**Radio-controlled tracked carrier for row crops**

**Who needs it**
- Vegetable and nursery growers, and field stations that test tools for them. They need a carrier that straddles a standing row and takes their own implements.
- They repair and adjust it themselves with hand tools.

**Volume and cost**
- 30 machines a year, built to order.
- Build cost aim: US$10,000.

**Crop and size**
- Clear height over the crop adjustable: at least 700 mm at the lowest setting and 850 mm at the highest, in steps of 60 mm or less.
- Track centres adjustable from 500 to 620 mm, in steps of 100 mm or less.
- With tracks about 600 mm apart, a canopy 350 mm wide must pass.
- For the trailer: at most 1,200 mm long, and 1,100 mm wide at any setting.
- At most 200 kg without implement.

**Work**
- Payload 100 kg, carried on top.
- 48 V battery supply, 1,500 W drive power, at least 1 m/s.
- 40 minutes at full drive power per charge.
- Mean ground pressure at most 20 kPa, loaded.
- Works on 15° slopes at the lowest setting and 10° at the highest; stays parked on 15°.
- Turns on the spot, on soil and on concrete yards.

**Environment**
- Rain, mud and dust, 0 to 35 °C.

**Charging**
- Charges in place from the customers' 48 V, 10 A chargers.
- One person swaps a battery without tools.

**Safety**
- A stop control on each side of the row; either one stops the whole machine.
- Halts by itself when the radio link is lost.
- Moving drive parts guarded to ISO 13857.

The designer's answer:

**What the row leaves free**

Everything must stand beside the crop or above it. I put a narrow track pod on each side and join the two only by an overhead frame. Each pod is 152 mm wide over its plates. I estimate 150 kg for the machine, so it weighs 250 × 9.81 = 2,450 N loaded. A 15° slope takes 635 N of pull, and I allow another 10% of the weight, 245 N, for rolling in soil: 880 N in all.

**A gantry set by hand**

Height and width change between crops, not during work. Four powered jacks and their controls would spend the cost aim on a few minutes a season, so both settings use pinned tube. A 35 mm square tube slides in each 40 mm leg and is locked by four M8 bolts at 48 mm pitch, which gives 192 mm of travel. At the top, each leg ends in a sleeve on a drilled cross member, locked by three M8 bolts at 40 mm pitch. Moving both sides together gives track centres of 452, 532, 612 and 692 mm.

The implement rests on the two cross members, 50 kg at the middle of each. At the widest setting that is 490 N × 0.692 m / 4 = 85 Nm. A 40 × 2 tube has a section modulus of 3.5 cm³, so it sees 24 MPa at rest. The pivot turn below adds up to 345 Nm and brings it to a nominal 123 MPa. S235 yields at 235 MPa, so thin tube won't yield here, and it keeps the mass down. Its fatigue under reversed pivots is still to be worked out.

**The pivot turn sizes the legs**

Turning on concrete pushes the pods apart and bends the leg heads. I estimate 345 Nm at each head when raised, widest and fully loaded. In a 35 × 3 tube that is 345 / 3.57 cm³ = 97 MPa nominal, and an estimated 262 MPa locally at the weld, still to be tested. The upper legs are therefore S355, with a yield of 355 MPa. Their sleeves, caps and gussets are still S235, so 262 MPa would pass their yield; step 2 must cover them too. One leg a side would be cheaper, but it would double the local stress to 524 MPa, so each pod has two legs, 806 mm apart.

Each head is made of two 50 × 5 angles welded along one seam. A 1 mm slit stays open at the other, so the bolts can pinch the cross member.

**Torque into a narrow pod**

Each track has a 750 W, 3,000 rpm servo motor and a 30:1 right-angle gearbox. The direct layout puts the gearbox on the drive axle, but its body is 128 mm deep. On the inner side it would cut the 460 mm between the pods to 204 mm. On the outer side the machine would be 1,100 mm wide at its widest setting, before any guard.

So motor and gearbox lie in a box above the track, and a 1:1 chain outside the pod runs down to the axle. The axle gets 2.39 × 30 × 0.9 × 0.97 = 62.6 Nm, taken as 62 Nm, at 100 rpm, and 145 Nm at peak. Sixteen teeth at 48 mm pitch give 1.28 m/s and an effective radius of 122 mm. The two tracks pull 1,010 N at the rated torque, against the 880 N needed.

The chain sprockets have 13 teeth and a pitch radius of 33.2 mm, so the chain pulls 145 / 0.0332 = 4.4 kN at peak. Size 530 breaks at 36 kN. The chain hangs outside the bearings, which puts about 5.9 kN on the outer 6205; its static rating is 7.8 kN. The motor bracket slides 22 mm from its new-chain position to take up wear.

**Fingers and the chain**

A plate with a shallow rim covers most of the chain's face. It leaves a 29 mm slot to the pod, through which fingers could reach the points where chain meets sprocket. A deeper rim would cut into the chain. Instead, an acetal block fills the chain's loop, and the sprocket teeth run in forks at its ends, with 1.5 mm of clearance when the chain is new. Two plugs close the shaft slot behind the chain. I take 300 N, a person steadying themselves, as the load on the guard.

**Track and rollers**

Each pod has four pairs of 120 mm road wheels and one pair of idlers. The road wheels alone would put 411 mm of track on the ground: 2,450 / (2 × 0.12 × 0.411) = 25 kPa, which is too much. I lower the drive sprocket until it also runs at ground level. Contact grows to 598 mm and the pressure falls to 17 kPa. The price is a sprocket working in dirt, so it is cut from 450 HB wear steel.

There is no suspension; at this speed I accept the jolts. If one axle carries a whole pod, each wheel takes 613 N at 33 mm from the roller frame. That is 26 MPa in the 20 mm C45 axle.

**Power stays in its pod**

One large battery on top would raise the centre of mass and send power cables over the crop. Each pod has its own 48 V, 15 Ah pack, fuse, disconnect and driver. Only signals, 12 V pairs for the stop knob and the contactor coil, and an aerial lead run overhead, in a 16 mm conduit up the far legs and along the frame. Its ties are opened for a height change.

Most chargers fill a pack, and a full pack can't take back braking energy. Down a 15° slope in soil, each track returns up to (635 − 245) × 1.28 / 2 = 250 W, but its brake resistor takes only 100 W for long. So a relay in each charging lead opens at 90% and stays open until the charger is unplugged. It is taped to the end wall of the battery box. It senses voltage, so its setting must be found on the chosen pack at 10 A.

Both stop knobs sit in series in the supply to the contactor coils. Either one drops both contactors, and the spring brakes close. The drive box is open at its shaft and vent slots, so the drive and switchgear in it are sealed types. The packs, charge relays and control board sit in closed boxes.

**Made thirty at a time**

Moulds and castings don't pay at this volume. Plates are laser cut and welded, boxes folded from 1.5 mm sheet, and frames sawn from stock tube. The 600 wheels a year are turned from acetal bar. Bearing housings are turned from aluminium, then milled and tapped. Steel weldments are powder coated, with threads and fits masked. Tracks, chains, chain sprockets, motors, gearboxes, bearings and all electrics but the control board are bought.

**Order of assembly and service**

The four heads go onto the cross members before the frame sides are welded, so they can't be removed later (step 3 below). The drive box is bolted to the deck first. Gearbox and motor enter through its door, and the battery box then covers the holes for the motor's screws. The track is worked round the complete running gear. The housing is lowered over this and slid 75 mm, so that the axle's bearing housings enter open keyholes in the side plates. Chain, guards, legs and top frame follow.

For chain service, the owner takes off the guard plate, slackens the acetal block, slides the motor and centres the block again. Track tension is one M10 screw and a lock nut.

**Against the brief**

- Crop height: met, 777 mm under the aerial at the lowest setting and 969 mm at the highest, in 48 mm steps.
- Track centres: met, 452 to 692 mm in 80 mm steps.
- Canopy: met, 412 mm between the conduit elbows at 612 mm centres.
- Size: met, 1,081 mm long over the cable ties, and 954 mm wide over the guard screws at the widest setting.
- Mass and ground pressure: 150 kg and 17 kPa by estimate, but the drawn pieces add up to nearer 170 kg, or 18.5 kPa. The mass must be totalled and the load sums redone with it; to be confirmed by weighing.
- Payload: not shown at the leg heads, which step 2 must strengthen before they are tested; the cross members see a nominal 123 MPa in a pivot turn.
- Supply, power and speed: met by rating, 48 V, 2 × 750 W and 1.28 m/s.
- Running time: 15 Ah × 0.9 / 18 A = 45 minutes with packs charged to 90%; to be tested.
- Slopes: the pull suffices at 150 kg, but 170 kg would need 950 N of the 1,010 N. Soil drag must be measured, and the chain geared down if the spare 60 N is too little. The brakes hold 900 N against 635 N on 15°. Stability is to be tested at both heights.
- Turning on concrete: missed, as the legs are too weak for lasting use; the turn itself is also to be tested. I estimate 18,000 pairs of left and right pivots at the worst setting before the head weld cracks. A pivot turn, or tracks forced apart in ruts, could bring that weld to yield. Step 2 must prevent both. On soil, turning isn't shown: the pull at 452 mm centres must be worked out against the soil's side resistance.
- Weather and heat: to be tested. I estimate a 35 K rise in the drive by the time the pack is empty.
- Charging: each pod has a 10 A socket and a relay to end the charge at 90%; the relay's setting is to be tested with the chosen pack and the customers' chargers.
- Repair by the owners: missed at the heads. A damaged one can't come off the welded frame; step 3 must free it.
- Battery swap: met, with a 5.5 kg pack and a latch, buckled straps and a plug that need no tools.
- Stops and radio loss: provided in the circuit; to be tested.
- ISO 13857: missed. The points where the chain runs in are blocked when it is new, but wear opens the clearance to 1.5 + 8.7 / 2 = 5.9 mm. The chain's outer edge, the tracks and their sprockets can still be touched. With a worn chain, the links stand up to 15 mm past the guard's edge. Before anyone works at a pod, that pod's own stop knob must be pressed; the other one leaves its driver live. Step 1 must close these gaps.
- Cost: not costed; bought parts and shop hours must be priced against the US$10,000. Hand-set legs, bar-turned wheels and laser-cut weldments serve the aim.

**Next steps**

None of this is in the model below yet. All three steps hold up its release.

1. Guard each chain to ISO 13857, even when worn, without closing the drive box's vent. Cover the sprockets and the tracks' run-in points likewise, and try the covers in mud.
2. Strengthen the upper legs and their heads to keep the head weld below yield in pivot turns and ruts and uncracked for the machine's working life.
3. Bolt one frame side on, with joints fit for the pivot turn, so that owners can slide off a damaged head.

design.py (build123d, millimetres) builds the pieces and their assembly, and ends with product, the parts list, where each made piece names the folder of its shop programs. Its other words: bodies: what moves as one, the first standing still; joins: how the copies of a body hold; joints: a tree, each at 0 in the pose drawn; stops: copies that meet at the end of a range; couples: gears, screws, belts and cables; followers: pushed along until they touch; rolls: how it runs on the floor; cables: drawn only; order: each copy with the way it comes from, and how far; show: about six seconds of the product at work; along: threaded on before the wire is fixed; carries: the load of its use; yearly: how many are made in a year; spec: the ratings, loads, sizes and flows of such a product; drives: what moves each axis; tools: tool points with their payload. Part 1 of 3:

FILE: design.py
"""High-clearance tracked straddle chassis: two rubber-track pods under a bolted square-tube gantry.

x runs across, y along the tracks (the drive end is -y), z up. Within a pod, u runs outward from its centre line.
"""
from functools import cache
from math import asin, atan2, cos, degrees, hypot, pi, radians, sin, sqrt, tan

from build123d import *

# ---------------------------------------------------------------- sizes
LEFT, RIGHT = SIDES = (-1, 1)
POD_X, LEG_Y = 306, 403
CLEAR = {3: 3.4, 4: 4.5, 5: 5.5, 6: 6.6, 8: 9, 10: 11, 12: 13}  # ISO 273 clearance holes
PITCH = {4: 0.7, 6: 1, 8: 1.25, 10: 1.5, 12: 1.75}
SUNK_HEAD = 8.96  # ISO 10642 M4
EDGE_BREAK = 0.3  # on the cut edges of side plates, decks, box faces, doors and guards, and on the width holes, before they are coated

# Gantry
TUBE, TUBE_R = 40, 3
TUBE_WALL = 2
FRAME_W, FRAME_L, FRAME_Z = 870, 1080, 810
CROSS_L = FRAME_W - 2 * TUBE
WIDTH_PITCH, WIDTH_HOLES, WIDTH_FIRST = 40, 6, 172
SLEEVE, SLEEVE_WALL, SLEEVE_L = 50, 5, 104
SLEEVE_GAP = 1  # sleeve and cap are welded on a mandrel so much over the tube; a slit as wide stays open, so their bolts pinch the cross member
SLEEVE_W, CAP_TOP = SLEEVE + SLEEVE_GAP, SLEEVE / 2 + SLEEVE_GAP
SLEEVE_X = WIDTH_FIRST + 3 * WIDTH_PITCH
HEAD_Z = FRAME_Z - SLEEVE / 2
UPPER, LEG_TOP, LEG_BOLT_Z, LEG_PITCH, LEG_BOLTS = 35, 751, 727, 48, 4
UPPER_WALL, UPPER_R = 3, 4
LEG_BOLT_L = HEAD_BOLT_L = 65
UPPER_L, UPPER_HOLES, UPPER_LEAD = 420, 8, 20  # its slanted end leads it into the lower leg
DRAIN = 10  # through foot plate, deck and pad under each leg
RAIL, RAIL_Z = 30, 552
RAIL_L = 2 * LEG_Y - TUBE
VENT, VENT_X = 5, 290  # lets the air out of closed tubes while they are welded
GUSSET_T, HEAD_GUSSET, FOOT_GUSSET = 4, (22, 28), (32, 28)
FOOT_T, FOOT_L, FOOT_Y = 6, 85, 9.5  # FOOT_Y: the plate's middle, from its leg
FOOT_HOLES = [(u, y) for u in (-62, 62) for y in (-24.5, 24.5)]

# Track housing
HALF, PLATE, DECK_Z = 76, 5, 317
INSIDE, UNDER_DECK = HALF - PLATE, DECK_Z - PLATE
NOSE_Y, TAIL_Y = -LEG_Y + FOOT_Y - FOOT_L / 2, LEG_Y + FOOT_Y + FOOT_L / 2
SKIRT_Z, EAR_Z, NOTCH_Y, NOTCH_Z = 138, 99, 296, 215
SPANNER_SLOTS, SPANNER_SLOT_H = [(-336, -211), (-123, -85), (12, 131), (325, 362)], 14
PAD_T = 8  # tapped pads under the deck
PIN_Z, PIN_FIRST = 208, -195
PIN_D, PIN_SHOULDER, PIN_TAP, PIN_LEAD = 22, 25, 24, 1.5
FIT_U = INSIDE - 0.3  # spacers and a mandrel hold the side plates while they are welded; the frame bolts take up this play

# Running gear
AXLE_Y, AXLE_Z = -352, 140
WHEEL_D, WHEEL_W, WHEEL_U, WHEEL_Z, WHEEL_FIRST, WHEEL_PITCH, STATIONS = 120, 26, 24, 85, -165, 137, 4
IDLER_Y, IDLER_Z = 420, 175
PIN_YS = [PIN_FIRST + k * WHEEL_PITCH for k in range(STATIONS)]
WHEEL_AT = [*((WHEEL_FIRST + k * WHEEL_PITCH, WHEEL_Z) for k in range(STATIONS)), (IDLER_Y, IDLER_Z)]
WHEEL_BEARING, WHEEL_BEARINGS = (20, 42, 12), 2  # 6004-2RS, side by side against the tilt of a skid turn
WHEEL_HUB_D, WHEEL_HUB_L, WHEEL_LIP, WHEEL_LIP_D = 60, 9, 5, 36
WHEEL_SEAT = WHEEL_BEARING[1] - 0.2  # acetal keeps this grip at 50 C
CLIP_D, CLIP_T, CLIP_GROOVE = 44.5, 1.75, 1.85  # DIN 472 for a 42 bore
BEARING_U = WHEEL_U - WHEEL_HUB_L + WHEEL_LIP
WHEEL_END_U = BEARING_U + WHEEL_BEARINGS * WHEEL_BEARING[2]
WHEEL_AXLE_D, WHEEL_AXLE_L, END_TAP = WHEEL_BEARING[0] - 0.03, 2 * WHEEL_END_U - 1, 18  # the inner rings slip on and are clamped
SPACER_D, SPACER_BORE = 27, 20.2
WASHER_D, WASHER_T = 26, 3
BEAM_T, BEAM_TOP, BEAM_SLOT, BEAM_SLOT_Y, BEAM_HOLE = 8, 229, 30, 235, 70  # roller frame
SKID, SKID_RAMP, SKID_SINK, SKID_TAP = (400, 20, 10), 30, 2, 10  # the slide that carries the top run between its horns
SPANNER_WINDOW = (70, 48)  # round the tension bolt's head and nut
SLIDER_L, SLIDER_H, SLIDER_W, SLIDER_PLAY = 40, 45, 20, 0.4
BLOCK_Y, BLOCK_T, BLOCK_W, TENSION_L, TENSION_OUT = 345, 15, 24, 90, 65
TAKE_UP = (BLOCK_Y + BLOCK_T + SLIDER_L / 2 - IDLER_Y, 5)  # a new track lets the idler go no further
TRACK_WEAR = 20  # prongs and bolt follow a worn track this far, 1.8% of its length
BEAM_END_Y = IDLER_Y + TRACK_WEAR + SLIDER_L / 2 + 4
TRACK_W, TRACK_T, LUG_H, TRACK_PITCH, TRACK_LINKS = 120, 14, 11, 48, 45
TRACK_IN, CORD = TRACK_T + LUG_H, 7.2  # the running face above the floor, and the cords below that face
TRACK_HOLE, LUG_FLAT_U, LUG_EDGE_H = (24, 16), 32, 6
HORN_U, HORN_W, HORN_H = 12, 10, 14
SPROCKET_TEETH, SPROCKET_T, TOOTH_H, TOOTH_ROOT, TOOTH_TIP = 16, 10, 11, 20, 11
SPROCKET_R = AXLE_Z - TRACK_IN
SPROCKET_HOLE, SPROCKET_HOLE_R = 36, 78

# Drive axle
AXLE_BEARING = (25, 52, 15)  # 6205-2RS: 7.8 kN static, against 5.9 kN on the outer one at peak torque
JOURNAL_D, CARRIER_SEAT = AXLE_BEARING[0] + 0.01, AXLE_BEARING[1] - 0.02  # k6 and N7
SEAT_D, COLLAR_D, COLLAR_L = 30, 36, 6
HUB_D, HUB_L, HUB_FLANGE_D, HUB_FLANGE_T, HUB_PCD, HUB_SCREWS, SET_SCREW_U = 50, 50, 98, 10, 80, 6, 16
HUB_KEY, HUB_KEY_DEPTH, HUB_KEYWAY = (40, 8, 7), 4, SEAT_D / 2 + 3.3  # DIN 6885 A
CARRIER_D, CARRIER_SQUARE = 78, 46
CARRIER_T, CARRIER_LIP, CARRIER_LIP_D, CARRIER_RELIEF_D, CARRIER_LEAD = 24, 4, 35, 44, 2
CARRIER_CLIP_D, CARRIER_CLIP_T, CARRIER_GROOVE = 55, 2, 2.15  # DIN 472 for a 52 bore
TONGUE_W, TONGUE_H, TONGUE_R, TONGUE_D, TONGUE_PLAY = 28, 4.5, 20.5, 72, 0.2  # it seats in the side plate's keyhole and takes the chain's pull off the screws
CLIP_U = FIT_U - CARRIER_LIP  # both bearings are clipped to shaft and housing, so the axle ties the side plates together
SHOULDER_U = CLIP_U - AXLE_BEARING[2]
SHAFT_CLIP_D, SHAFT_CLIP_T, SHAFT_GROOVE = 23.9, 1.2, 1.3  # DIN 471 for a 25 shaft
CARRIER_HOLES = [(a * CARRIER_SQUARE / 2, b * CARRIER_SQUARE / 2) for a in (-1, 1) for b in (-1, 1)]
SHAFT_START_U, SHAFT_WASHER_D = -77, 28
END_D, END_KEY, END_KEY_DEPTH, END_KEYWAY = 25, (28, 8, 7), 4, 3.3  # DIN 6885 B: 59 MPa on its flank at rated torque, 138 at peak
SHAFT_TAP, SHAFT_WASHER_T = 16, 2  # M6

# Chain: sealed size 530, on ISO 606 10A sprockets. It pulls 1.9 kN at rated torque and 4.4 kN at peak, and breaks at 36 kN.
CHAIN_PITCH, ROLLER_D, CHAIN_IN, LINK_T, LINK_H, CHAIN_PIN, CHAIN_U = 15.875, 10.16, 9.53, 2.4, 15, (5.3, 22), 92
CHAIN_TEETH, CHAIN_LINKS, CHAIN_LEAN, TOOTH_W, CHAIN_HUB_D, CHAIN_HUB_L = 13, 44, 21, 9, 47, 28
CHAIN_R = CHAIN_PITCH / 2 / sin(pi / CHAIN_TEETH)
CHAIN_TIP_R = CHAIN_R + 3.5
CHAIN_RUN = (CHAIN_LINKS - CHAIN_TEETH) / 2 * CHAIN_PITCH
CHAIN_ANGLE = 90 - CHAIN_LEAN
CHAIN_SEAT_U = CHAIN_U - TOOTH_W / 2
END_U, CHAIN_SCREW = CHAIN_SEAT_U + CHAIN_HUB_L, (TOOTH_W + CHAIN_HUB_L) / 2
GEAR_Y, GEAR_Z = AXLE_Y + CHAIN_RUN * sin(radians(CHAIN_LEAN)), AXLE_Z + CHAIN_RUN * cos(radians(CHAIN_LEAN))
GUARD_R, GUARD_RUN, GUARD_LEAN, GUARD_U, GUARD_T, GUARD_DEEP, GUARD_POSTS = 42, 248, 22.3, 125, 2.5, 20, (55, 151)
GUARD_ANGLE = 90 - GUARD_LEAN
POST_D, POST_L, POST_TAP = 12, GUARD_U - GUARD_T - INSIDE, 14
NIP_W, NIP_T, NIP_GAP = 46, 2 * (CHAIN_U - HALF), 1.5  # the nip guard fills the chain's loop, to this gap from teeth and hubs
NIP_TIP = 14  # from each shaft to the tips of its forks
NIP_SEAT, NIP_RELIEF = (38, 170), 4  # it lies on the side plate between these, and clears the housing screws, the drive face and the posts' welds
NIP_SCREW, NIP_WASHER = sum(GUARD_POSTS) / 2, (6.4, 18, 1.6)  # ISO 7093 M6
SLOT_PLUG_D, SLOT_PLUG_T, SLOT_PLUG_SINK, SLOT_PLUG_AT = 25, 12, 1, [(-33, 0), (33, 0)]  # from the gearbox shaft, behind the chain

# Geared motor
MOTOR, MOTOR_L, MOTOR_PILOT, MOTOR_PCD, MOTOR_SHAFT, MOTOR_SHAFT_L, MOTOR_FLANGE = 80, 155, 70, 90, 19, 35, 10
MOTOR_KEY, MOTOR_KEY_DEPTH, MOTOR_ACCESS = (25, 6, 6), 3.5, 12  # DIN 6885 A
GEAR_U, GEAR_BEVEL, GEAR_INPUT, GEAR_PILOT, GEAR_PCD, GEAR_RATIO = 60, 88, 75, 50, 70, 30
MOTOR_U, MOTOR_Y = GEAR_U - GEAR_BEVEL, GEAR_Y + GEAR_INPUT
MOUNT_W, MOUNT_BASE_T, MOUNT_T, MOUNT_BACK, MOUNT_TOP = 96, 8, 6, -62, 43
MOUNT_SLIDE = (-6, 22)  # from a new chain's place: it lengthens the centres by 8.7, or 2.5% of chain wear
BAFFLE, BAFFLE_H = (-72, 100), 44  # wings on the upright, behind the shaft slot, keep the chain's spray out
MOUNT_HOLES, MOUNT_GUSSET = [(u, y) for u in (-48, 16) for y in (-26, 26)], (32, 36)

# Boxes
SHEET, BEND_R, RELIEF, CORNER_GAP, FACE_T, BOX_TOP = 1.5, 1.5, 4, 0.2, 4, 500
BOX_DEEP, FLOOR_Z, WALL_U, FACE_U = 2 * HALF - FACE_T, DECK_Z + SHEET, SHEET - HALF, HALF - FACE_T
FRONT_Y, SEAM_Y, BACK_Y = -350, 53, 337
DRIVE_BOX, BATTERY_BOX = (FRONT_Y, SEAM_Y), (SEAM_Y, BACK_Y)
DRIVE_BOLTS = [(u, y) for y in (-92, 28) for u in (-55, 55)]
BATTERY_BOLTS = [(u, y) for y in (112, 322) for u in (-46, 14)]
CLINCH = {3: (4.2, 6.3, 1.5), 6: (8.7, 11, 4)}  # self-clinching nuts: hole, body and height
STUD_HOLE, STANDOFF_HOLE, STANDOFF_H = 4, 4.2, 8
VENT_SLOT, VENT_SLOT_TOP, VENT_SLOT_UNDER = (-329, -225), 340, 10
SHAFT_SLOT, SHAFT_SLOT_Y = 28, -316
DRIVE_DOOR = [(-315, 424), (-168, 424), (-168, 331), (46, 331), (46, 482), (-315, 482)]
BATTERY_DOOR = [(70, 326), (320, 326), (320, 491), (70, 491)]
DOOR_GAP, JAMB_LAP = 1, 6.5
GASKET_T, GASKET_ROOM, GASKET_SUNK = 4, 1, 0.3  # soft foam: the shut door squeezes it to 2.5, and it bulges into the room at each side
RIB, RIB_WALL, RIB_R = (15, 10), 1, 1.5  # two ribs keep the long drive door flat on its gasket
LONG_RIB_Y, LONG_RIB_Z, SHORT_RIB_Y, SHORT_RIB_Z = (-295, -25), 458, -130, 350
HINGE_W, HINGE_H, HINGE_T, KNUCKLE, HINGE_HOLE = 36, 34, 4, 8, (11, 10)
DRIVE_HINGES = [(DRIVE_DOOR[0][0] - DOOR_GAP / 2, 449)]
BATTERY_HINGES = [(BATTERY_DOOR[1][0] + DOOR_GAP / 2, z) for z in (359, 452)]
DRIVE_LATCH, BATTERY_LATCH = (14, 437), (102, 417)
LATCH_L, LATCH_W, LATCH_T, LATCH_BARREL, LATCH_SQUARE, LATCH_SCREWS = 70, 24, 6, 14, 7, (22, 46)
CAM_L, CAM_W, CAM_T, CAM_EDGE, CAM_RAMP = 34, 18, 3, 0.8, 25
PANEL_U, STOP_Z, SOCKET_Z, GAUGE_Z = -46, 478, 431, 372
STOP_HOLE, STOP_SCREW, KNOB_D, KNOB_OUT, STOP_TRAVEL = 22.3, 19, 44, 47, 5  # IEC 60947-5-1 D22 panel hole
STOP_BODY, STOP_POLES = (48, 36, 50), (38, 16)
SOCKET_CUT, SOCKET_SCREW, GAUGE_CUT = (21.4, 20.4), 16, (43.4, 20.4)
CONDUIT_D, GLAND_HOLE, GLAND_AT, ELBOW_R, ELBOW_OUT = 16, 20.5, (308, 474), 11, 14
TIE_T, TIE_W, LEG_TIES, FRAME_TIES = 1.2, 4.8, (571, 740), (-350, -35, 272)

# Battery and electrics
GROMMET_HOLE, GROMMET_AT, GROMMET_WAYS, GROMMET_WAY_R = 26, (42, 472), (4.5, 5, 3.5, 4.5, 4, 4), 6.5
BATTERY, BATTERY_Y, HANDLE = (110, 190, 130), 210, (25, 104, 25)
PLUG, PLUG_X, PLUG_NOSE, PLUG_PITCH = (34, 37, 16), 2, 14, 11
RUNNER, RUNNER_Y = (BATTERY[0], 20, 8), 42  # they lift the pack over the door's sill, and the straps pass under the tray
TRAY_L, TRAY_LIP, TRAY_Z = BATTERY[1] + 3, 25, FLOOR_Z + RUNNER[2]
FOAM_T, FOAM_SEATED, BACK_PAD = 8, 7, 100  # the pack is strapped into both pads
BATTERY_U, BATTERY_Z = WALL_U + FOAM_SEATED + BATTERY[0] / 2, TRAY_Z + SHEET + FOAM_SEATED
STRAP_W, STRAP_T, STRAP_Y = 25, 1.2, 70
FUSE_Y, FUSE_Z = 160, 478
CHARGE_RELAY, CHARGE_RELAY_AT, CHARGE_BOOT_X = (50, 60, 18), (20, 405), 12  # on the battery box's far end wall, behind the pack
RACK_Z, RACK_T, RACK_EAR = 456, 2, 27
POWER_Y, POWER_PLATE, POWER_STUDS = -199, (182, 74), (-83, 83)
CONTACTOR_Y, PRECHARGE_Y, RESISTOR_Y = -250, -205, -158
DRIVER_Y, DRIVER, DRIVER_STUDS = -30, (104, 72, 34), (-59, 59)
CONTROL_PLATE, CONTROL_FLANGE, CONTROL_STUDS = (120, 110), 48, [(-30, 38), (30, 38)]  # in the sealed left battery box
CONTROL_AT = (WALL_U + CONTROL_PLATE[0] / 2, 391)
BOARD, BOARD_T, BOARD_AT = (80, 60), 1.6, (16, -22)
BOARD_HOLES = [(a * (BOARD[0] / 2 - 4), b * (BOARD[1] / 2 - 4)) for a in (-1, 1) for b in (-1, 1)]
BOARD_PLUGS = {"supply": (-22, 22), "stop": (-8, 22), "coil": (6, 22), "bus": (21, 22), "link": (-12, -22), "radio": (18, -22)}
LINK_PITCH, LINK_PINS = 2.5, ["STOP1", "COIL_P", "COIL_P", "COIL_N", "GND", "BUS_A", "BUS_B"]  # the cross link's JST XH plug, from pin 1
CONVERTER_AT, CONVERTER_EAR, RECEIVER_AT = (0, 34), 36, (-40, -18)
AERIAL_D, AERIAL_H, AERIAL_X = 34, 13, -120  # in the open, under the far end of the top frame

BASE = (Align.CENTER, Align.CENTER, Align.MIN)
CUT = Mode.SUBTRACT


# ---------------------------------------------------------------- common features
def polar(r, angle, about=(0, 0)):
    return about[0] + r * cos(radians(angle)), about[1] + r * sin(radians(angle))


def disc(d, z0, z1, at=((0, 0),), mode=Mode.ADD):
    """Round bosses or holes along z, in the part being built."""
    with Locations(*[(x, y, z0) for x, y in at]):
        Cylinder(d / 2, z1 - z0, align=BASE, mode=mode)


def block(xs, ys, zs, mode=Mode.ADD):
    """A box between limits, in the part being built."""
    with Locations((sum(xs) / 2, sum(ys) / 2, sum(zs) / 2)):
        Box(abs(xs[1] - xs[0]), abs(ys[1] - ys[0]), abs(zs[1] - zs[0]), mode=mode)


def span(size, middle=0):
    return middle - size / 2, middle + size / 2


def holes(d, at):
    """Round holes, in the sketch being drawn."""
    with Locations(*at):
        Circle(d / 2, mode=CUT)


def outline(corners, plane=Plane.XY):
    """A closed sketch through corners (x, y) or (x, y, radius)."""
    with BuildSketch(plane) as shape:
        Polygon(*[c[:2] for c in corners], align=None)
        for x, y, r in (c for c in corners if len(c) == 3):
            fillet(shape.vertices().sort_by_distance((x, y, 0))[0], r)
    return shape.sketch


def plate(sketch, thickness):
    with BuildPart() as part:
        extrude(sketch, thickness, dir=(0, 0, 1))
    return part.part


def turned(profile):
    """A solid of revolution about z from (diameter, z) corners."""
    with BuildPart() as part:
        revolve(outline([(d / 2, z) for d, z in profile], Plane.XZ), Axis.Z)
    return part.part


def ring(bore, d, length, edge=0.5):
    return turned([(bore, 0), (d - 2 * edge, 0), (d, edge), (d, length - edge), (d - 2 * edge, length), (bore, length)])


def hexagon(flats, z0, z1, mode=Mode.ADD):
    with BuildSketch(Plane.XY.offset(z0)) as shape:
        RegularPolygon(flats / 2, 6, major_radius=False)
    extrude(shape.sketch, z1 - z0, mode=mode)


def blind_thread(d, mouth, depth, way):
    """A tapped hole on the z axis, with the tap drill's run-on and point."""
    core, floor = d - PITCH[d], mouth + way * (depth + 3 * PITCH[d])
    add(turned([(0, mouth), (d, mouth), (d, mouth + way * depth), (core, mouth + way * depth), (core, floor), (0, floor + way * 0.3 * core)]), mode=CUT)


def square_tube(size, length, wall=TUBE_WALL, r=TUBE_R):
    """EN 10305-5 tube along x, about its middle."""
    with BuildPart() as tube:
        with BuildSketch(Plane.YZ):
            RectangleRounded(size, size, r)
            RectangleRounded(size - 2 * wall, size - 2 * wall, r - wall, mode=CUT)
        extrude(amount=length / 2, both=True)
    return tube.part


def cross_holes(d, xs, ys=(-SLEEVE, SLEEVE)):
    """Holes along y through a tube that lies along x."""
    with Locations(*[(x, sum(ys) / 2, 0) for x in xs]):
        Cylinder(d / 2, ys[1] - ys[0], rotation=(90, 0, 0), mode=CUT)


def keyseat(key, floor, z):
    """A round-ended keyseat on the +x side of a shaft along z."""
    with BuildSketch(Plane.YZ.offset(floor)) as slot:
        with Locations((0, z)):
            SlotOverall(key[0], key[1], rotation=90)
    extrude(slot.sketch, key[2], mode=CUT)


# ---------------------------------------------------------------- gantry
WIDTH_XS = [s * (WIDTH_FIRST + k * WIDTH_PITCH) for s in SIDES for k in range(WIDTH_HOLES)]
SLEEVE_XS = [-WIDTH_PITCH, 0, WIDTH_PITCH]
LOWER_L = LEG_TOP - DECK_Z - FOOT_T
LOWER_XS = [LEG_BOLT_Z - k * LEG_PITCH - (LEG_TOP - LOWER_L / 2) for k in range(LEG_BOLTS)]
UPPER_XS = [LEG_BOLT_Z - k * LEG_PITCH - (HEAD_Z - UPPER_L / 2) for k in range(UPPER_HOLES)]


def mitred_tube(length):
    """One side of the top frame; +y faces inward."""
    with BuildPart() as tube:
        add(square_tube(TUBE, length))
        mitres = [(-length / 2, -TUBE / 2), (length / 2, -TUBE / 2), (length / 2 - TUBE, TUBE / 2), (TUBE - length / 2, TUBE / 2)]
        extrude(outline(mitres), TUBE, both=True, mode=Mode.INTERSECT)
    return tube.part


@cache
def make_frame_side():
    with BuildPart() as tube:
        add(mitred_tube(FRAME_L))
        cross_holes(VENT, [VENT_X], (0, TUBE))
    return tube.part


@cache
def make_frame_end():
    return mitred_tube(FRAME_W)


@cache
def make_cross_member():
    with BuildPart() as tube:
        add(square_tube(TUBE, CROSS_L))
        cross_holes(CLEAR[8], WIDTH_XS)
        chamfer([e for e in tube.edges().filter_by(GeomType.CIRCLE) if abs(e.arc_center.Y) > (TUBE - TUBE_WALL) / 2], EDGE_BREAK)
    return tube.part


def head_angle(heel):
    """Half of a leg's head: one flange is bolted to the cross member, and the back of the other lies heel from the bolts."""
    y, z, edge = -SLEEVE_W / 2, -heel, TUBE / 2
    with BuildPart() as angle:
        section = [(y, z), (y + SLEEVE, z), (y + SLEEVE, z + SLEEVE_WALL), (y + SLEEVE_WALL, z + SLEEVE_WALL), (y + SLEEVE_WALL, edge), (y, edge)]
        extrude(outline(section, Plane.YZ), SLEEVE_L / 2, both=True)
        cross_holes(CLEAR[8], SLEEVE_XS)
    return angle.part


@cache
def make_head_sleeve():
    return head_angle(SLEEVE / 2)


@cache
def make_head_cap():
    return head_angle(CAP_TOP)


@cache
def make_upper_leg():
    end, slant = UPPER_L / 2, UPPER / 2 * tan(radians(UPPER_LEAD))
    with BuildPart() as tube:
        add(square_tube(UPPER, UPPER_L + UPPER, UPPER_WALL, UPPER_R))
        extrude(outline([(-end - slant, -UPPER / 2), (end, -UPPER / 2), (end, UPPER / 2), (slant - end, UPPER / 2)]), UPPER, both=True, mode=Mode.INTERSECT)
        cross_holes(CLEAR[8], UPPER_XS)
    return tube.part


@cache
def make_lower_leg():
    with BuildPart() as tube:  # drawn tube without an inside bead, so the upper leg runs in its bore
        add(square_tube(TUBE, LOWER_L))
        cross_holes(CLEAR[8], LOWER_XS)
    return tube.part


@cache
def make_leg_rail():
    with BuildPart() as tube:
        add(square_tube(RAIL, RAIL_L))
        cross_holes(VENT, [0], (0, RAIL))  # underneath
    return tube.part


def gusset(reach, height, land=2):
    return plate(outline([(0, 0), (reach, 0), (reach, land), (land, height), (0, height)]), GUSSET_T)


@cache
def make_head_gusset():
    return gusset(*HEAD_GUSSET)


@cache
def make_foot_gusset():
    return gusset(*FOOT_GUSSET)


@cache
def make_foot_plate():
    with BuildSketch() as shape:
        RectangleRounded(2 * HALF, FOOT_L, 2)
        holes(CLEAR[8], FOOT_HOLES)
        holes(DRAIN, [(0, -FOOT_Y)])
    return plate(shape.sketch, FOOT_T)


# ---------------------------------------------------------------- track housing
POST_AT = [polar(r, GUARD_ANGLE, (AXLE_Y, AXLE_Z)) for r in GUARD_POSTS]
NIP_SCREW_AT = polar(NIP_SCREW, GUARD_ANGLE, (AXLE_Y, AXLE_Z))


@cache
def make_inner_side_plate():
    ear_y = AXLE_Y - CARRIER_D / 2 - 2
    with BuildSketch() as shape:
        add(outline([(NOSE_Y, UNDER_DECK), (NOSE_Y, 172, 40), (ear_y, 172), (ear_y, EAR_Z, 23), (-303, EAR_Z, 20), (-270, SKIRT_Z, 15),
                     (NOTCH_Y, SKIRT_Z, 5), (NOTCH_Y, NOTCH_Z, 5), (372, NOTCH_Z, 8), (396, 196, 20), (TAIL_Y, 232, 8), (TAIL_Y, UNDER_DECK)]))
        for y0, y1 in SPANNER_SLOTS:
            with Locations(((y0 + y1) / 2, UNDER_DECK)):
                RectangleRounded(y1 - y0, 2 * SPANNER_SLOT_H, 4, mode=CUT)
        with Locations((ear_y, AXLE_Z)):  # a keyhole: the drive axle slides in from the nose
            Rectangle(2 * (AXLE_Y - ear_y), TONGUE_W + TONGUE_PLAY, mode=CUT)
        holes(2 * TONGUE_R + TONGUE_PLAY, [(AXLE_Y, AXLE_Z)])
        fillet([shape.vertices().sort_by_distance((ear_y, AXLE_Z + s * TONGUE_W / 2, 0))[0] for s in SIDES], 3)
        holes(CLEAR[6], [(AXLE_Y + a, AXLE_Z + b) for a, b in CARRIER_HOLES])
        holes(CLEAR[12], [(y, PIN_Z) for y in PIN_YS])
    return plate(shape.sketch, PLATE)


@cache
def make_outer_side_plate():
    with BuildPart() as side:
        add(make_inner_side_plate())
        disc(POST_D + 0.3, 0, PLATE, POST_AT, CUT)  # the guard's posts are welded in
        disc(6, 0, PLATE, [NIP_SCREW_AT], CUT)  # M6 for the nip guard
    return side.part


def mount_slots():
    """The motor bracket's bolts slide in these to set the chain."""
    with BuildSketch() as slots:
        with Locations(*[(u, GEAR_Y + y + sum(MOUNT_SLIDE) / 2) for u, y in MOUNT_HOLES]):
            SlotCenterToCenter(MOUNT_SLIDE[1] - MOUNT_SLIDE[0], CLEAR[8], rotation=90)
    return slots.sketch


@cache
def make_deck():
    with BuildSketch() as shape:
        with Locations((0, (NOSE_Y + TAIL_Y) / 2)):
            Rectangle(2 * HALF, TAIL_Y - NOSE_Y)
        holes(CLEAR[8], [(u, end * LEG_Y + FOOT_Y + y) for end in (-1, 1) for u, y in FOOT_HOLES])
        holes(CLEAR[6], DRIVE_BOLTS + BATTERY_BOLTS)
        holes(DRAIN, [(0, -LEG_Y), (0, LEG_Y)])
        add(mount_slots(), mode=CUT)
    return plate(shape.sketch, PLATE)


@cache
def make_deck_pad():
    with BuildSketch() as shape:
        Rectangle(2 * INSIDE, FOOT_L)
        holes(8, FOOT_HOLES)  # M8
        holes(DRAIN, [(0, -FOOT_Y)])
    return plate(shape.sketch, PAD_T)


# ---------------------------------------------------------------- running gear
SKID_Y = (PIN_YS[0] + PIN_YS[-1]) / 2
SKID_SCREWS = [(a + b) / 2 - SKID_Y for a, b in zip(PIN_YS, PIN_YS[1:])]


@cache
def make_roller_frame():
    bottom, prong = WHEEL_Z - 24, BEAM_SLOT / 2 + 22
    with BuildSketch() as shape:
        add(outline([(PIN_FIRST - 20, BEAM_TOP, 18), (PIN_FIRST - 20, 170, 30), (WHEEL_FIRST - 30, bottom, 22), (WHEEL_AT[-2][0] + 20, bottom, 24),
                     (BLOCK_Y + 30, IDLER_Z - prong, 30), (BEAM_END_Y, IDLER_Z - prong, 10), (BEAM_END_Y, IDLER_Z + prong, 10),
                     (BLOCK_Y + 35, IDLER_Z + prong, 30), (BLOCK_Y, IDLER_Z + SPANNER_WINDOW[1] / 2 + 24, 30), (PIN_YS[-1] + 20, BEAM_TOP, 100)]))
        with Locations((BLOCK_Y - SPANNER_WINDOW[0] / 2, IDLER_Z)):
            RectangleRounded(*SPANNER_WINDOW, 4, mode=CUT)
        with Locations((BEAM_END_Y, IDLER_Z)):
            RectangleRounded(2 * (BEAM_END_Y - BEAM_SLOT_Y), BEAM_SLOT, 5, mode=CUT)
        holes(PIN_D, [(y, PIN_Z) for y in PIN_YS])  # reamed
        holes(WHEEL_BEARING[0], WHEEL_AT[:-1])  # reamed
        holes(BEAM_HOLE, [((a[0] + b) / 2, (BEAM_TOP + bottom) / 2) for a, b in zip(WHEEL_AT, PIN_YS[1:])])
    with BuildPart() as frame:
        extrude(shape.sketch, BEAM_T, dir=(0, 0, 1))
        with Locations(*[Plane((SKID_Y + y, BEAM_TOP, BEAM_T / 2), z_dir=(0, 1, 0)) for y in SKID_SCREWS]):
            blind_thread(4, 0, SKID_TAP, -1)
    return frame.part


@cache
def make_track_slide():
    length, wide, high = SKID
    ramp, sink = high / 2 / tan(radians(SKID_RAMP)), SUNK_HEAD / 2 + SKID_SINK
    with BuildPart() as slide:
        extrude(outline([(-length / 2 - ramp, 0), (length / 2 + ramp, 0), (length / 2 - ramp, high), (ramp - length / 2, high)], Plane.XZ), wide / 2, both=True)
        with Locations(*[(x, 0, high) for x in SKID_SCREWS]):
            CounterSinkHole(CLEAR[4] / 2, sink, high, 90)
    return slide.part


PIN_PROFILE = [(PIN_D - 0.04 - 2 * PIN_LEAD, 0), (PIN_D - 0.04, PIN_LEAD), (PIN_D - 0.04, FIT_U + BEAM_T / 2), (PIN_SHOULDER, FIT_U + BEAM_T / 2),
               (PIN_SHOULDER, 2 * FIT_U - PIN_LEAD), (PIN_SHOULDER - 2 * PIN_LEAD, 2 * FIT_U)]


@cache
def make_cross_pin():
    with BuildPart() as pin:  # its shoulder sets it square and central in the roller frame for welding
        add(turned([(0, 0), *PIN_PROFILE, (0, 2 * FIT_U)]))
        blind_thread(12, 0, PIN_TAP, 1)
        blind_thread(12, 2 * FIT_U, PIN_TAP, -1)
    return pin.part


@cache
def make_wheel_axle():
    with BuildPart() as axle:
        Cylinder(WHEEL_AXLE_D / 2, WHEEL_AXLE_L, align=BASE)
        chamfer(axle.edges().filter_by(GeomType.CIRCLE), 1)
        blind_thread(8, 0, END_TAP, 1)
        blind_thread(8, WHEEL_AXLE_L, END_TAP, -1)
    return axle.part


@cache
def make_wheel_spacer():
    return ring(SPACER_BORE, SPACER_D, BEARING_U - BEAM_T / 2)


@cache
def make_idler_spacer():
    return ring(SPACER_BORE, SPACER_D, BEARING_U - SLIDER_W / 2)


def washer(screw, d, thickness):
    with BuildSketch() as shape:
        Circle(d / 2)
        holes(CLEAR[screw], [(0, 0)])
    return plate(shape.sketch, thickness)


@cache
def make_end_washer():
    return washer(8, WASHER_D, WASHER_T)


@cache
def make_shaft_washer():
    return washer(6, SHAFT_WASHER_D, SHAFT_WASHER_T)


@cache
def make_wheel():
    bore, lip, groove, back = WHEEL_SEAT, BEARING_U - WHEEL_U, WHEEL_END_U - WHEEL_U, -WHEEL_HUB_L
    return turned([(WHEEL_LIP_D, back), (WHEEL_HUB_D - 2, back), (WHEEL_HUB_D, back + 1), (WHEEL_HUB_D, 0), (WHEEL_D - 4, 0), (WHEEL_D, 2), (WHEEL_D, WHEEL_W - 2),
                   (WHEEL_D - 4, WHEEL_W), (bore + 2, WHEEL_W), (bore, WHEEL_W - 1), (bore, groove + CLIP_GROOVE), (CLIP_D, groove + CLIP_GROOVE), (CLIP_D, groove),
                   (bore, groove), (bore, lip), (WHEEL_LIP_D, lip)])


@cache
def make_idler_slider():
    with BuildPart() as slider:
        Box(SLIDER_L, SLIDER_H, SLIDER_W)
        for way in (-1, 1):  # grooves that run on the roller frame's prongs
            block(span(SLIDER_L), (way * (BEAM_SLOT - SLIDER_PLAY) / 2, way * SLIDER_H), span(BEAM_T + SLIDER_PLAY), CUT)
        disc(WHEEL_BEARING[0], *span(SLIDER_W), mode=CUT)
    return slider.part


@cache
def make_tension_block():
    with BuildPart() as nut:
        Box(BLOCK_W, BEAM_SLOT, BLOCK_T, align=BASE)
        disc(10, 0, BLOCK_T, mode=CUT)  # M10
    return nut.part


def track_line(out):
    """The track's loop in (y, z), so far outside its running face; it starts under the drive axle and climbs the sprocket."""
    hubs = [((AXLE_Y, AXLE_Z), SPROCKET_R + out), (WHEEL_AT[-1], WHEEL_D / 2 + out), (WHEEL_AT[-2], WHEEL_D / 2 + out)]
    normals = []
    for (a, ra), (b, rb) in zip(hubs, hubs[1:] + hubs[:1]):
        normals.append(degrees(atan2(b[1] - a[1], b[0] - a[0]) - asin((ra - rb) / hypot(b[0] - a[0], b[1] - a[1]))) + 90)
    edges = []
    for k, (centre, r) in enumerate(hubs):
        start, wrap = normals[k - 1], (normals[k - 1] - normals[k]) % 360
        edges.append(Edge.make_three_point_arc(*[polar(r, start - wrap * f, centre) for f in (0, 0.5, 1)]))
        edges.append(Edge.make_line(polar(r, normals[k], centre), polar(hubs[(k + 1) % 3][1], normals[k], hubs[(k + 1) % 3][0])))
    return edges


def track_places(shift):
    """A frame at each pitch of the cord line: x along the track, z outward."""
    edges, places = track_line(CORD), []
    for k in range(TRACK_LINKS):
        s = (k + shift) * sum(e.length for e in edges) / TRACK_LINKS
        for edge in edges:
            if s <= edge.length:
                break
            s -= edge.length
        way = edge.tangent_at(s / edge.length)
        places.append(Location(Plane(edge.position_at(s / edge.length), way, (-way.Y, way.X, 0))))
    return places


@cache
def make_track():
    lug = [(-6, 11), (-6, 17), (-12, 18), (-12, 26), (-5, 28), (-5, 38), (0, 41), (2, 57), (12, 57), (12, 42), (7, 39), (7, 33), (10, 31), (10, 25), (5, 22), (5, 11)]
    sunk, top = TRACK_T - CORD - 5, TRACK_IN - CORD
    with BuildPart() as link:  # stepped chevron lugs outside, guide horns inside
        extrude(outline(lug, Plane.XY.offset(sunk)), top - sunk, dir=(0, 0, 1))
        shoulder = [(LUG_FLAT_U, top), (TRACK_W / 2, top - LUG_H + LUG_EDGE_H), (TRACK_W / 2, top)]
        extrude(outline(shoulder, Plane.YZ), TRACK_PITCH / 2, both=True, mode=CUT)
        horn = outline([(-10, 1 - CORD), (-4, -CORD - HORN_H), (4, -CORD - HORN_H), (10, 1 - CORD)], Plane.XZ.offset(-HORN_U))
        extrude(horn, HORN_W, dir=(0, 1, 0))
        mirror(about=Plane.XZ)
        block(span(9, -0.5), span(24), (sunk, TRACK_T - CORD + 3))
    with BuildPart() as track:
        extrude(Face(Wire(track_line(TRACK_T))), TRACK_W / 2, dir=(0, 0, 1), both=True)
        chamfer(track.edges().filter_by(Plane.XY), 3)
        extrude(Face(Wire(track_line(0))), TRACK_W, dir=(0, 0, 1), both=True, mode=CUT)
        with Locations(*track_places(0)):
            Box(*TRACK_HOLE, 2 * TRACK_T, mode=CUT)
        with Locations(*track_places(0.5)):
            add(link.part)
    return track.part


# ---------------------------------------------------------------- drive axle
HUB_SCREW_AT = [polar(HUB_PCD / 2, (k + 0.5) * 360 / HUB_SCREWS) for k in range(HUB_SCREWS)]
END_KEY_U = (CHAIN_SEAT_U + END_U) / 2
END_SEAT, END_SEAT_U = (END_KEY[0] + 2 * END_KEY[1], *END_KEY[1:]), END_KEY_U + END_KEY[1] / 2  # it runs out of the shaft's end
SLIP_D, SLIP_U = END_D - 0.02, CLIP_U + SHAFT_GROOVE / 2  # beyond the circlip, bearing and chain sprocket slip on


@cache
def make_track_sprocket():
    root = sqrt(SPROCKET_R ** 2 - TOOTH_ROOT ** 2 / 4)
    tooth = outline([(root - 2, -TOOTH_ROOT / 2), (root, -TOOTH_ROOT / 2), (SPROCKET_R + TOOTH_H, -TOOTH_TIP / 2, 3),
                     (SPROCKET_R + TOOTH_H, TOOTH_TIP / 2, 3), (root, TOOTH_ROOT / 2), (root - 2, TOOTH_ROOT / 2)])
    with BuildSketch() as shape:
        Circle(SPROCKET_R)
        with PolarLocations(0, SPROCKET_TEETH):
            add(tooth)
        with PolarLocations(SPROCKET_HOLE_R, SPROCKET_TEETH // 2):
            Circle(SPROCKET_HOLE / 2, mode=CUT)
        holes(HUB_D + 0.3, [(0, 0)])
        holes(CLEAR[8], HUB_SCREW_AT)
    return plate(shape.sketch, SPROCKET_T)


@cache
def make_sprocket_hub():
    face, end = -SPROCKET_T / 2, HUB_L / 2
    with BuildPart() as hub:
        add(turned([(SEAT_D + 1, -end), (HUB_D - 2, -end), (HUB_D, 1 - end), (HUB_D, face - HUB_FLANGE_T), (HUB_FLANGE_D, face - HUB_FLANGE_T), (HUB_FLANGE_D, face),
                    (HUB_D, face), (HUB_D, end - 1), (HUB_D - 2, end), (SEAT_D + 1, end), (SEAT_D, end - 0.5), (SEAT_D, 0.5 - end)]))
        block((0, HUB_KEYWAY), span(HUB_KEY[1]), span(HUB_L), CUT)  # DIN 6885 keyway
        disc(8, face - HUB_FLANGE_T, face, HUB_SCREW_AT, CUT)  # M8
        with Locations(Plane.YZ * Pos(0, SET_SCREW_U)):
            Cylinder(4, HUB_D, align=BASE, mode=CUT)  # M8, onto the key
    return hub.part


SHAFT_PROFILE = [(JOURNAL_D - 2, SHAFT_START_U), (JOURNAL_D, SHAFT_START_U + 1), (JOURNAL_D, -SHOULDER_U), (SEAT_D, -SHOULDER_U),
                 (SEAT_D, -HUB_L / 2 - COLLAR_L), (COLLAR_D, -HUB_L / 2 - COLLAR_L), (COLLAR_D, -HUB_L / 2), (SEAT_D - 0.02, -HUB_L / 2),
                 (SEAT_D - 0.02, SHOULDER_U - 0.5), (SEAT_D - 1.02, SHOULDER_U), (JOURNAL_D, SHOULDER_U), (JOURNAL_D, SLIP_U),
                 (SLIP_D, SLIP_U), (SLIP_D, END_U - 0.5), (SLIP_D - 1, END_U)]


@cache
def make_drive_shaft():
    with BuildPart() as shaft:
        add(turned([(0, SHAFT_START_U), *SHAFT_PROFILE, (0, END_U)]))
        keyseat(HUB_KEY, SEAT_D / 2 - HUB_KEY_DEPTH, 0)
        keyseat(END_SEAT, END_D / 2 - END_KEY_DEPTH, END_SEAT_U)
        with Locations((0, 0, CLIP_U), (0, 0, -CLIP_U - SHAFT_GROOVE)):
            add(turned([(SHAFT_CLIP_D, 0), (SEAT_D, 0), (SEAT_D, SHAFT_GROOVE), (SHAFT_CLIP_D, SHAFT_GROOVE)]), mode=CUT)
        blind_thread(6, SHAFT_START_U, SHAFT_TAP, 1)
        blind_thread(6, END_U, SHAFT_TAP, -1)
    return shaft.part


@cache
def make_bearing_housing():
    bore, groove = CARRIER_SEAT, CARRIER_LIP + AXLE_BEARING[2]
    with BuildPart() as housing:  # z = 0 faces the side plate
        with BuildSketch():
            Circle(TONGUE_R)
            Rectangle(TONGUE_D, TONGUE_W, align=(Align.MAX, Align.CENTER))
            Rectangle(2 * TONGUE_D, TONGUE_W, mode=Mode.INTERSECT)
            Circle(TONGUE_D / 2, mode=Mode.INTERSECT)
            Circle(CARRIER_LIP_D / 2, mode=CUT)
        extrude(amount=-TONGUE_H)
        add(turned([(CARRIER_LIP_D, 0), (CARRIER_D - 2 * CARRIER_LEAD, 0), (CARRIER_D, CARRIER_LEAD), (CARRIER_D, CARRIER_T - 1), (CARRIER_D - 2, CARRIER_T),
                    (bore + 2, CARRIER_T), (bore, CARRIER_T - 1), (bore, groove + CARRIER_GROOVE), (CARRIER_CLIP_D, groove + CARRIER_GROOVE), (CARRIER_CLIP_D, groove),
                    (bore, groove), (bore, CARRIER_LIP), (CARRIER_RELIEF_D, CARRIER_LIP), (CARRIER_RELIEF_D, CARRIER_LIP - 0.5), (CARRIER_LIP_D, CARRIER_LIP - 0.5)]))
        disc(6, 0, CARRIER_T, CARRIER_HOLES, CUT)  # M6
    return housing.part


# ---------------------------------------------------------------- chain and guard
KEY_ANGLE = 270  # of the drive shafts' keys, from +y toward +z; turned so, the chain sprocket's set screw faces away from the nip guard
CHAIN_STEP = 360 / CHAIN_TEETH
CHAIN_PHASE = (KEY_ANGLE + CHAIN_STEP / 2 - CHAIN_ANGLE + 90) / CHAIN_STEP % 1  # pitches from the foot of the rising run to its first roller
GEAR_KEY_ANGLE = CHAIN_ANGLE - 90 + (CHAIN_PHASE - CHAIN_RUN / CHAIN_PITCH % 1 + 3.5) * CHAIN_STEP


def chain_point(s):
    """Where the chain lies, s pitches along, in (y, z) from the drive axle."""
    run, half = CHAIN_RUN / CHAIN_PITCH, CHAIN_LINKS / 2
    lap, s = divmod(s % CHAIN_LINKS, half)
    way, start = CHAIN_ANGLE + 180 * lap, polar(CHAIN_RUN * lap, CHAIN_ANGLE)
    return polar(CHAIN_R, way - 90 + max(s - run, 0) * CHAIN_STEP, polar(min(s, run) * CHAIN_PITCH, way, start))


@cache
def make_chain():
    pins = [chain_point(k + CHAIN_PHASE) for k in range(CHAIN_LINKS)]
    with BuildPart() as chain:
        disc(ROLLER_D, *span(CHAIN_IN), pins)
        for outer in (0, 1):
            with BuildSketch(Plane.XY.offset(CHAIN_IN / 2 + outer * LINK_T), mode=Mode.PRIVATE) as links:
                for a, b in list(zip(pins, pins[1:] + pins[:1]))[outer::2]:
                    with Locations(a, b):
                        Circle(LINK_H / 2 - 0.4 * outer)
                    with Locations(Pos((a[0] + b[0]) / 2, (a[1] + b[1]) / 2) * Rot(Z=degrees(atan2(b[1] - a[1], b[0] - a[0])))):
                        Rectangle(CHAIN_PITCH, LINK_H - 4.4)
            add([side := plate(links.sketch, LINK_T), side.mirror(Plane.XY)])
        disc(CHAIN_PIN[0], *span(CHAIN_PIN[1]), pins)
    return chain.part

@cache
def make_chain_sprocket():
    seat = ROLLER_D / 2 + 0.05
    with BuildSketch() as gap:
        with Locations((CHAIN_R, 0)):
            Circle(seat)
            Polygon(polar(seat, -120), polar(8, -30, polar(seat, -120)), polar(8, 30, polar(seat, 120)), polar(seat, 120), align=None)
    with BuildPart() as sprocket:
        with BuildSketch():
            Circle(CHAIN_TIP_R)
            with PolarLocations(0, CHAIN_TEETH, CHAIN_STEP / 2):
                add(gap.sketch, mode=CUT)
        extrude(amount=TOOTH_W)
        disc(CHAIN_HUB_D, TOOTH_W, CHAIN_HUB_L)
        disc(END_D, 0, CHAIN_HUB_L, mode=CUT)
        block((0, END_D / 2 + END_KEYWAY), span(END_KEY[1]), (0, CHAIN_HUB_L), CUT)
        with Locations(Plane.YZ * Pos(0, CHAIN_SCREW)):
            Cylinder(4, CHAIN_HUB_D, align=BASE, mode=CUT)  # M8, onto the key
    return sprocket.part


def guard_shape(r):
    with BuildSketch() as shape:
        with Locations((GUARD_RUN / 2, 0)):
            SlotCenterToCenter(GUARD_RUN, 2 * r)
    return shape.sketch


@cache
def make_guard_plate():
    with BuildSketch() as shape:
        add(guard_shape(GUARD_R))
        holes(CLEAR[6], [(r, 0) for r in GUARD_POSTS])
    return plate(shape.sketch, GUARD_T)


@cache
def make_guard_rim():
    with BuildSketch() as shape:
        add(guard_shape(GUARD_R))
        add(guard_shape(GUARD_R - SHEET), mode=CUT)
    return plate(shape.sketch, GUARD_DEEP - GUARD_T)


@cache
def make_guard_post():
    with BuildPart() as post:
        Cylinder(POST_D / 2, POST_L, align=BASE)
        chamfer(post.edges().filter_by(GeomType.CIRCLE), 0.5)
        blind_thread(6, POST_L, POST_TAP, -1)
    return post.part


def nip_slot(r, width):
    """For a post or screw, r from the drive axle: along it the nip guard follows the motor, midway between the sprockets."""
    centres = [(GEAR_Y + slide - AXLE_Y, GEAR_Z - AXLE_Z) for slide in (MOUNT_SLIDE[0], 0, MOUNT_SLIDE[1])]
    path = [polar(r, GUARD_ANGLE - degrees(atan2(z, y)), ((CHAIN_RUN - hypot(y, z)) / 2, 0)) for y, z in centres]
    with BuildSketch() as slot:
        SlotArc(Edge.make_three_point_arc(*path), width)
    return slot.sketch


@cache
def make_nip_guard():
    """Keeps fingers from where the chain runs onto its sprockets, either way round. It is set anew whenever the chain is tensioned"""
    face, shafts = NIP_T / 2, [(0, 0), (CHAIN_RUN, 0)]
    with BuildPart() as guard:  # x runs from the drive axle to the gearbox; its two faces are alike, so it fits either pod
        block((NIP_TIP, CHAIN_RUN - NIP_TIP), span(NIP_W), span(NIP_T - 2 * NIP_RELIEF))
        block(NIP_SEAT, span(NIP_W), span(NIP_T))
        disc(CHAIN_HUB_D + 2 * NIP_GAP, *span(NIP_T), shafts, CUT)
        disc(2 * (CHAIN_TIP_R + NIP_GAP), *span(TOOTH_W + 2 * NIP_GAP), shafts, CUT)  # the teeth run in a fork at each end
        for r in GUARD_POSTS:
            extrude(nip_slot(r, CLEAR[POST_D]), face, both=True, mode=CUT)
        chamfer([edge for side in guard.faces().filter_by(Plane.XY) for mouth in side.inner_wires() for edge in mouth.edges()], NIP_RELIEF)
        extrude(nip_slot(NIP_SCREW, CLEAR[6]), face, both=True, mode=CUT)
    return guard.part


@cache
def make_slot_plug():
    """It slides with the motor in the shaft slot, and keeps fingers from passing behind the chain there"""
    with BuildPart() as plug:
        disc(SLOT_PLUG_D, 0, SLOT_PLUG_T)
        with Locations((0, 0, SLOT_PLUG_T)):
            CounterSinkHole(CLEAR[4] / 2, SUNK_HEAD / 2 + SLOT_PLUG_SINK, SLOT_PLUG_T, 90)
    return plug.part


# ---------------------------------------------------------------- geared motor
GEAR_SCREW_AT = [polar(GEAR_PCD / 2, 45 + 90 * k) for k in range(4)]
MOTOR_SCREW_AT = [polar(MOTOR_PCD / 2, 45 + 90 * k) for k in range(4)]
GEAR_INPUT_PLANE = Plane((GEAR_INPUT, 0, -GEAR_BEVEL), (0, 0, 1), (-1, 0, 0))
MOTOR_KEY_Z, MOTOR_PLUGS = 20, (-108, -141)
MOUNT_Z = FLOOR_Z + MOUNT_BASE_T


@cache
def make_motor_base():
    with BuildSketch() as shape:
        with Locations(((MOUNT_BACK + GEAR_U + MOUNT_T) / 2, 0)):
            Rectangle(GEAR_U + MOUNT_T - MOUNT_BACK, MOUNT_W)
        holes(8, MOUNT_HOLES)  # M8
    return plate(shape.sketch, MOUNT_BASE_T)


@cache
def make_motor_upright():
    with BuildSketch() as shape:
        add(outline([(-MOUNT_W / 2, MOUNT_Z - GEAR_Z), (MOUNT_W / 2, MOUNT_Z - GEAR_Z), (MOUNT_W / 2, MOUNT_TOP, 20), (-MOUNT_W / 2, MOUNT_TOP, 20)]))
        with Locations((sum(BAFFLE) / 2, 0)):
            RectangleRounded(BAFFLE[1] - BAFFLE[0], BAFFLE_H, 4)
        holes(GEAR_PILOT + 0.3, [(0, 0)])
        holes(CLEAR[6], GEAR_SCREW_AT)
        holes(4, SLOT_PLUG_AT)  # M4
    return plate(shape.sketch, MOUNT_T)


@cache
def make_motor_gusset():
    return gusset(*MOUNT_GUSSET)


@cache
def make_gearbox():
    with BuildPart() as case:  # output along z, input along x
        disc(MOTOR, MOTOR / 2 - GEAR_BEVEL, 0)
        disc(GEAR_PILOT, 0, 3)
        with Locations((0, 0, -GEAR_BEVEL)):
            Box(MOTOR, MOTOR, MOTOR - 0.2)
        disc(MOTOR - 6, MOTOR / 2 - GEAR_BEVEL - 1, MOTOR / 2 - GEAR_BEVEL)
        with Locations(GEAR_INPUT_PLANE):
            disc(MOTOR - 8, 0, GEAR_INPUT - MOTOR / 2)
            block(span(MOTOR), span(MOTOR), (0, 16))
            disc(MOTOR_PILOT + 0.04, 0, 3.5, mode=CUT)
            disc(5, 0, 14, MOTOR_SCREW_AT, CUT)
            disc(32.1, 0, GEAR_INPUT, mode=CUT)
        disc(END_D + 0.1, -GEAR_BEVEL - 20, 3, mode=CUT)
        disc(6, -14, 0, GEAR_SCREW_AT, CUT)
    return case.part


@cache
def make_gearbox_output():
    end = END_U - GEAR_U
    with BuildPart() as shaft:
        add(turned([(0, -GEAR_BEVEL - 20), (END_D, -GEAR_BEVEL - 20), (END_D, end - 0.5), (END_D - 1, end), (0, end)]))
        keyseat(END_SEAT, END_D / 2 - END_KEY_DEPTH, END_SEAT_U - GEAR_U)
        disc(6, end - SHAFT_TAP, end, mode=CUT)
    return shaft.part


@cache
def make_gearbox_input():
    with BuildPart() as hub:  # z = 0 is the motor's flange
        disc(32, 4, GEAR_INPUT - END_D / 2 - 0.5)
        add(turned([(0, 4), (MOTOR_SHAFT + 2, 4), (MOTOR_SHAFT, 5), (MOTOR_SHAFT, MOTOR_SHAFT_L), (0, MOTOR_SHAFT_L)]), mode=CUT)
        block((0, MOTOR_SHAFT / 2 + 2.8), span(MOTOR_KEY[1]), (4, MOTOR_SHAFT_L), CUT)
    return hub.part


@cache
def make_motor():
    with BuildPart() as motor:
        with BuildSketch():
            RectangleRounded(MOTOR, MOTOR, 6)
            holes(CLEAR[5], MOTOR_SCREW_AT)
        extrude(amount=-MOTOR_FLANGE)
        with BuildSketch(Plane.XY.offset(-MOTOR_FLANGE)):  # stator, brake and encoder cap, relieved for the screws
            Rectangle(MOTOR, MOTOR)
            Rectangle(MOTOR - 1, MOTOR - 1, rotation=45, mode=Mode.INTERSECT)
        extrude(amount=MOTOR_FLANGE - MOTOR_L)
        add(turned([(0, 0), (MOTOR_PILOT, 0), (MOTOR_PILOT, 2.5), (MOTOR_PILOT - 1, 3), (0, 3)]))
        for z in MOTOR_PLUGS:
            block((MOTOR / 2, MOTOR / 2 + 12), span(20), span(18, z))
        disc(MOTOR_SHAFT + 0.1, -120, 3, mode=CUT)
    return motor.part


@cache
def make_motor_rotor():
    with BuildPart() as rotor:
        disc(MOTOR_SHAFT, -120, MOTOR_SHAFT_L)
        chamfer(rotor.edges().sort_by(Axis.Z)[-1], 0.5)
        keyseat(MOTOR_KEY, MOTOR_SHAFT / 2 - MOTOR_KEY_DEPTH, MOTOR_KEY_Z)
    return rotor.part


# ---------------------------------------------------------------- boxes; x is the pod's y, y its z, z runs out from the inner wall
def channel(ends, plane):
    """The section of a sheet folded to a U, as deep as the boxes."""
    a, b = ends
    return outline([(a, BOX_DEEP), (a, 0, BEND_R + SHEET), (b, 0, BEND_R + SHEET), (b, BOX_DEEP),
                    (b - SHEET, BOX_DEEP), (b - SHEET, SHEET, BEND_R), (a + SHEET, SHEET, BEND_R), (a + SHEET, BOX_DEEP)], plane)


def pan(box):
    """Inner wall, roof, floor and both ends, folded from one blank. Its corners and their reliefs are welded shut and ground smooth"""
    y0, y1 = box
    with BuildPart() as shell:
        extrude(channel((DECK_Z, BOX_TOP), Plane.YZ.offset(y0 + RELIEF)), y1 - y0 - 2 * RELIEF, dir=(1, 0, 0))
        extrude(channel(box, Plane.XZ.offset(-DECK_Z - RELIEF)), BOX_TOP - DECK_Z - 2 * RELIEF, dir=(0, 1, 0))
        for z in (DECK_Z, BOX_TOP - SHEET):
            block(box, (z, z + SHEET), (RELIEF, BOX_DEEP))
        for y in (y0, y1 - SHEET):
            block((y, y + SHEET), (FLOOR_Z + CORNER_GAP, BOX_TOP - SHEET - CORNER_GAP), (RELIEF, BOX_DEEP))
    return shell.part


def floor_holes(d, at):
    with Locations(*[(y, DECK_Z, u + HALF) for u, y in at]):
        Cylinder(d / 2, 4 * SHEET, rotation=(90, 0, 0), mode=CUT)


def end_holes(d, y, at):
    with Locations(*[(y, z, u + HALF) for u, z in at]):
        Cylinder(d / 2, 4 * SHEET, rotation=(0, 90, 0), mode=CUT)


WALL_STUDS = [(POWER_Y + y, RACK_Z) for y in POWER_STUDS] + [(DRIVER_Y + y, RACK_Z) for y in DRIVER_STUDS]
FUSE_STUDS = [(FUSE_Y + s * RACK_EAR, FUSE_Z) for s in SIDES]
FLANGE_STUDS = [(SEAM_Y + SHEET + out, CONTROL_AT[1] + up) for up, out in CONTROL_STUDS]
STOP_SCREW_AT = [(PANEL_U + s * STOP_SCREW, STOP_Z) for s in SIDES]
SOCKET_SCREW_AT = [(PANEL_U + s * SOCKET_SCREW, SOCKET_Z) for s in SIDES]


@cache
def make_right_drive_box():
    with BuildPart() as shell:
        add(pan(DRIVE_BOX))
        block(VENT_SLOT, (DECK_Z, VENT_SLOT_TOP), (0, VENT_SLOT_UNDER), CUT)
        disc(STUD_HOLE, 0, SHEET, WALL_STUDS, CUT)
        floor_holes(CLINCH[6][0], DRIVE_BOLTS)
        with BuildSketch(Plane((0, DECK_Z, HALF), (0, 0, 1), (0, 1, 0))):
            add(mount_slots())
        extrude(amount=SHEET, mode=CUT)
        end_holes(STOP_HOLE, FRONT_Y, [(PANEL_U, STOP_Z)])
        end_holes(CLEAR[3], FRONT_Y, STOP_SCREW_AT)
        end_holes(CLINCH[3][0], FRONT_Y, SOCKET_SCREW_AT)
        end_holes(MOTOR_ACCESS, SEAM_Y, [(MOTOR_U + a, GEAR_Z + b) for a, b in MOTOR_SCREW_AT])  # a straight driver reaches the motor's screws; the battery box covers them
        for (wide, high), z in ((SOCKET_CUT, SOCKET_Z), (GAUGE_CUT, GAUGE_Z)):
            block(span(4 * SHEET, FRONT_Y), span(high, z), span(wide, PANEL_U + HALF), CUT)
        end_holes(GROMMET_HOLE, SEAM_Y, [GROMMET_AT])
    return shell.part


@cache
def make_left_drive_box():
    with BuildPart() as shell:
        add(make_right_drive_box())
        mirror(about=Plane.XY, mode=Mode.REPLACE)
    return shell.part


@cache
def make_right_battery_box():
    with BuildPart() as shell:
        add(pan(BATTERY_BOX))
        disc(GLAND_HOLE, 0, SHEET, [GLAND_AT], CUT)
        floor_holes(CLINCH[6][0], BATTERY_BOLTS)
        disc(STUD_HOLE, 0, SHEET, FUSE_STUDS, CUT)
        end_holes(GROMMET_HOLE, SEAM_Y, [GROMMET_AT])
    return shell.part


@cache
def make_left_battery_box():
    with BuildPart() as shell:
        add(make_right_battery_box())
        disc(STUD_HOLE, 0, SHEET, FLANGE_STUDS, CUT)  # for the control plate
        mirror(about=Plane.XY, mode=Mode.REPLACE)
    return shell.part


def door_shape(corners, grow=0):
    with BuildSketch() as shape:
        Polygon(*corners, align=None)
        if grow:
            offset(amount=grow, kind=Kind.INTERSECTION)
        fillet(shape.vertices(), 2)
    return shape.sketch


def shaft_slot():
    """The gearbox shaft comes in through the door and along this slot."""
    with BuildSketch() as slot:
        with Locations((DRIVE_DOOR[1][0] / 2 + SHAFT_SLOT_Y / 2 + SHAFT_SLOT / 2, GEAR_Z)):
            SlotOverall(DRIVE_DOOR[1][0] - SHAFT_SLOT_Y + SHAFT_SLOT, SHAFT_SLOT)
    return slot.sketch


def hinge_holes(hinges, way):
    return [(y + way * HINGE_HOLE[0], z + s * HINGE_HOLE[1]) for y, z in hinges for s in SIDES]


def box_face(box, corners, hinge_screws):
    with BuildSketch() as shape:
        with Locations((sum(box) / 2, (DECK_Z + BOX_TOP) / 2)):
            Rectangle(box[1] - box[0], BOX_TOP - DECK_Z)
        add(door_shape(corners, DOOR_GAP), mode=CUT)
        holes(4, hinge_screws)  # M4
    return shape.sketch
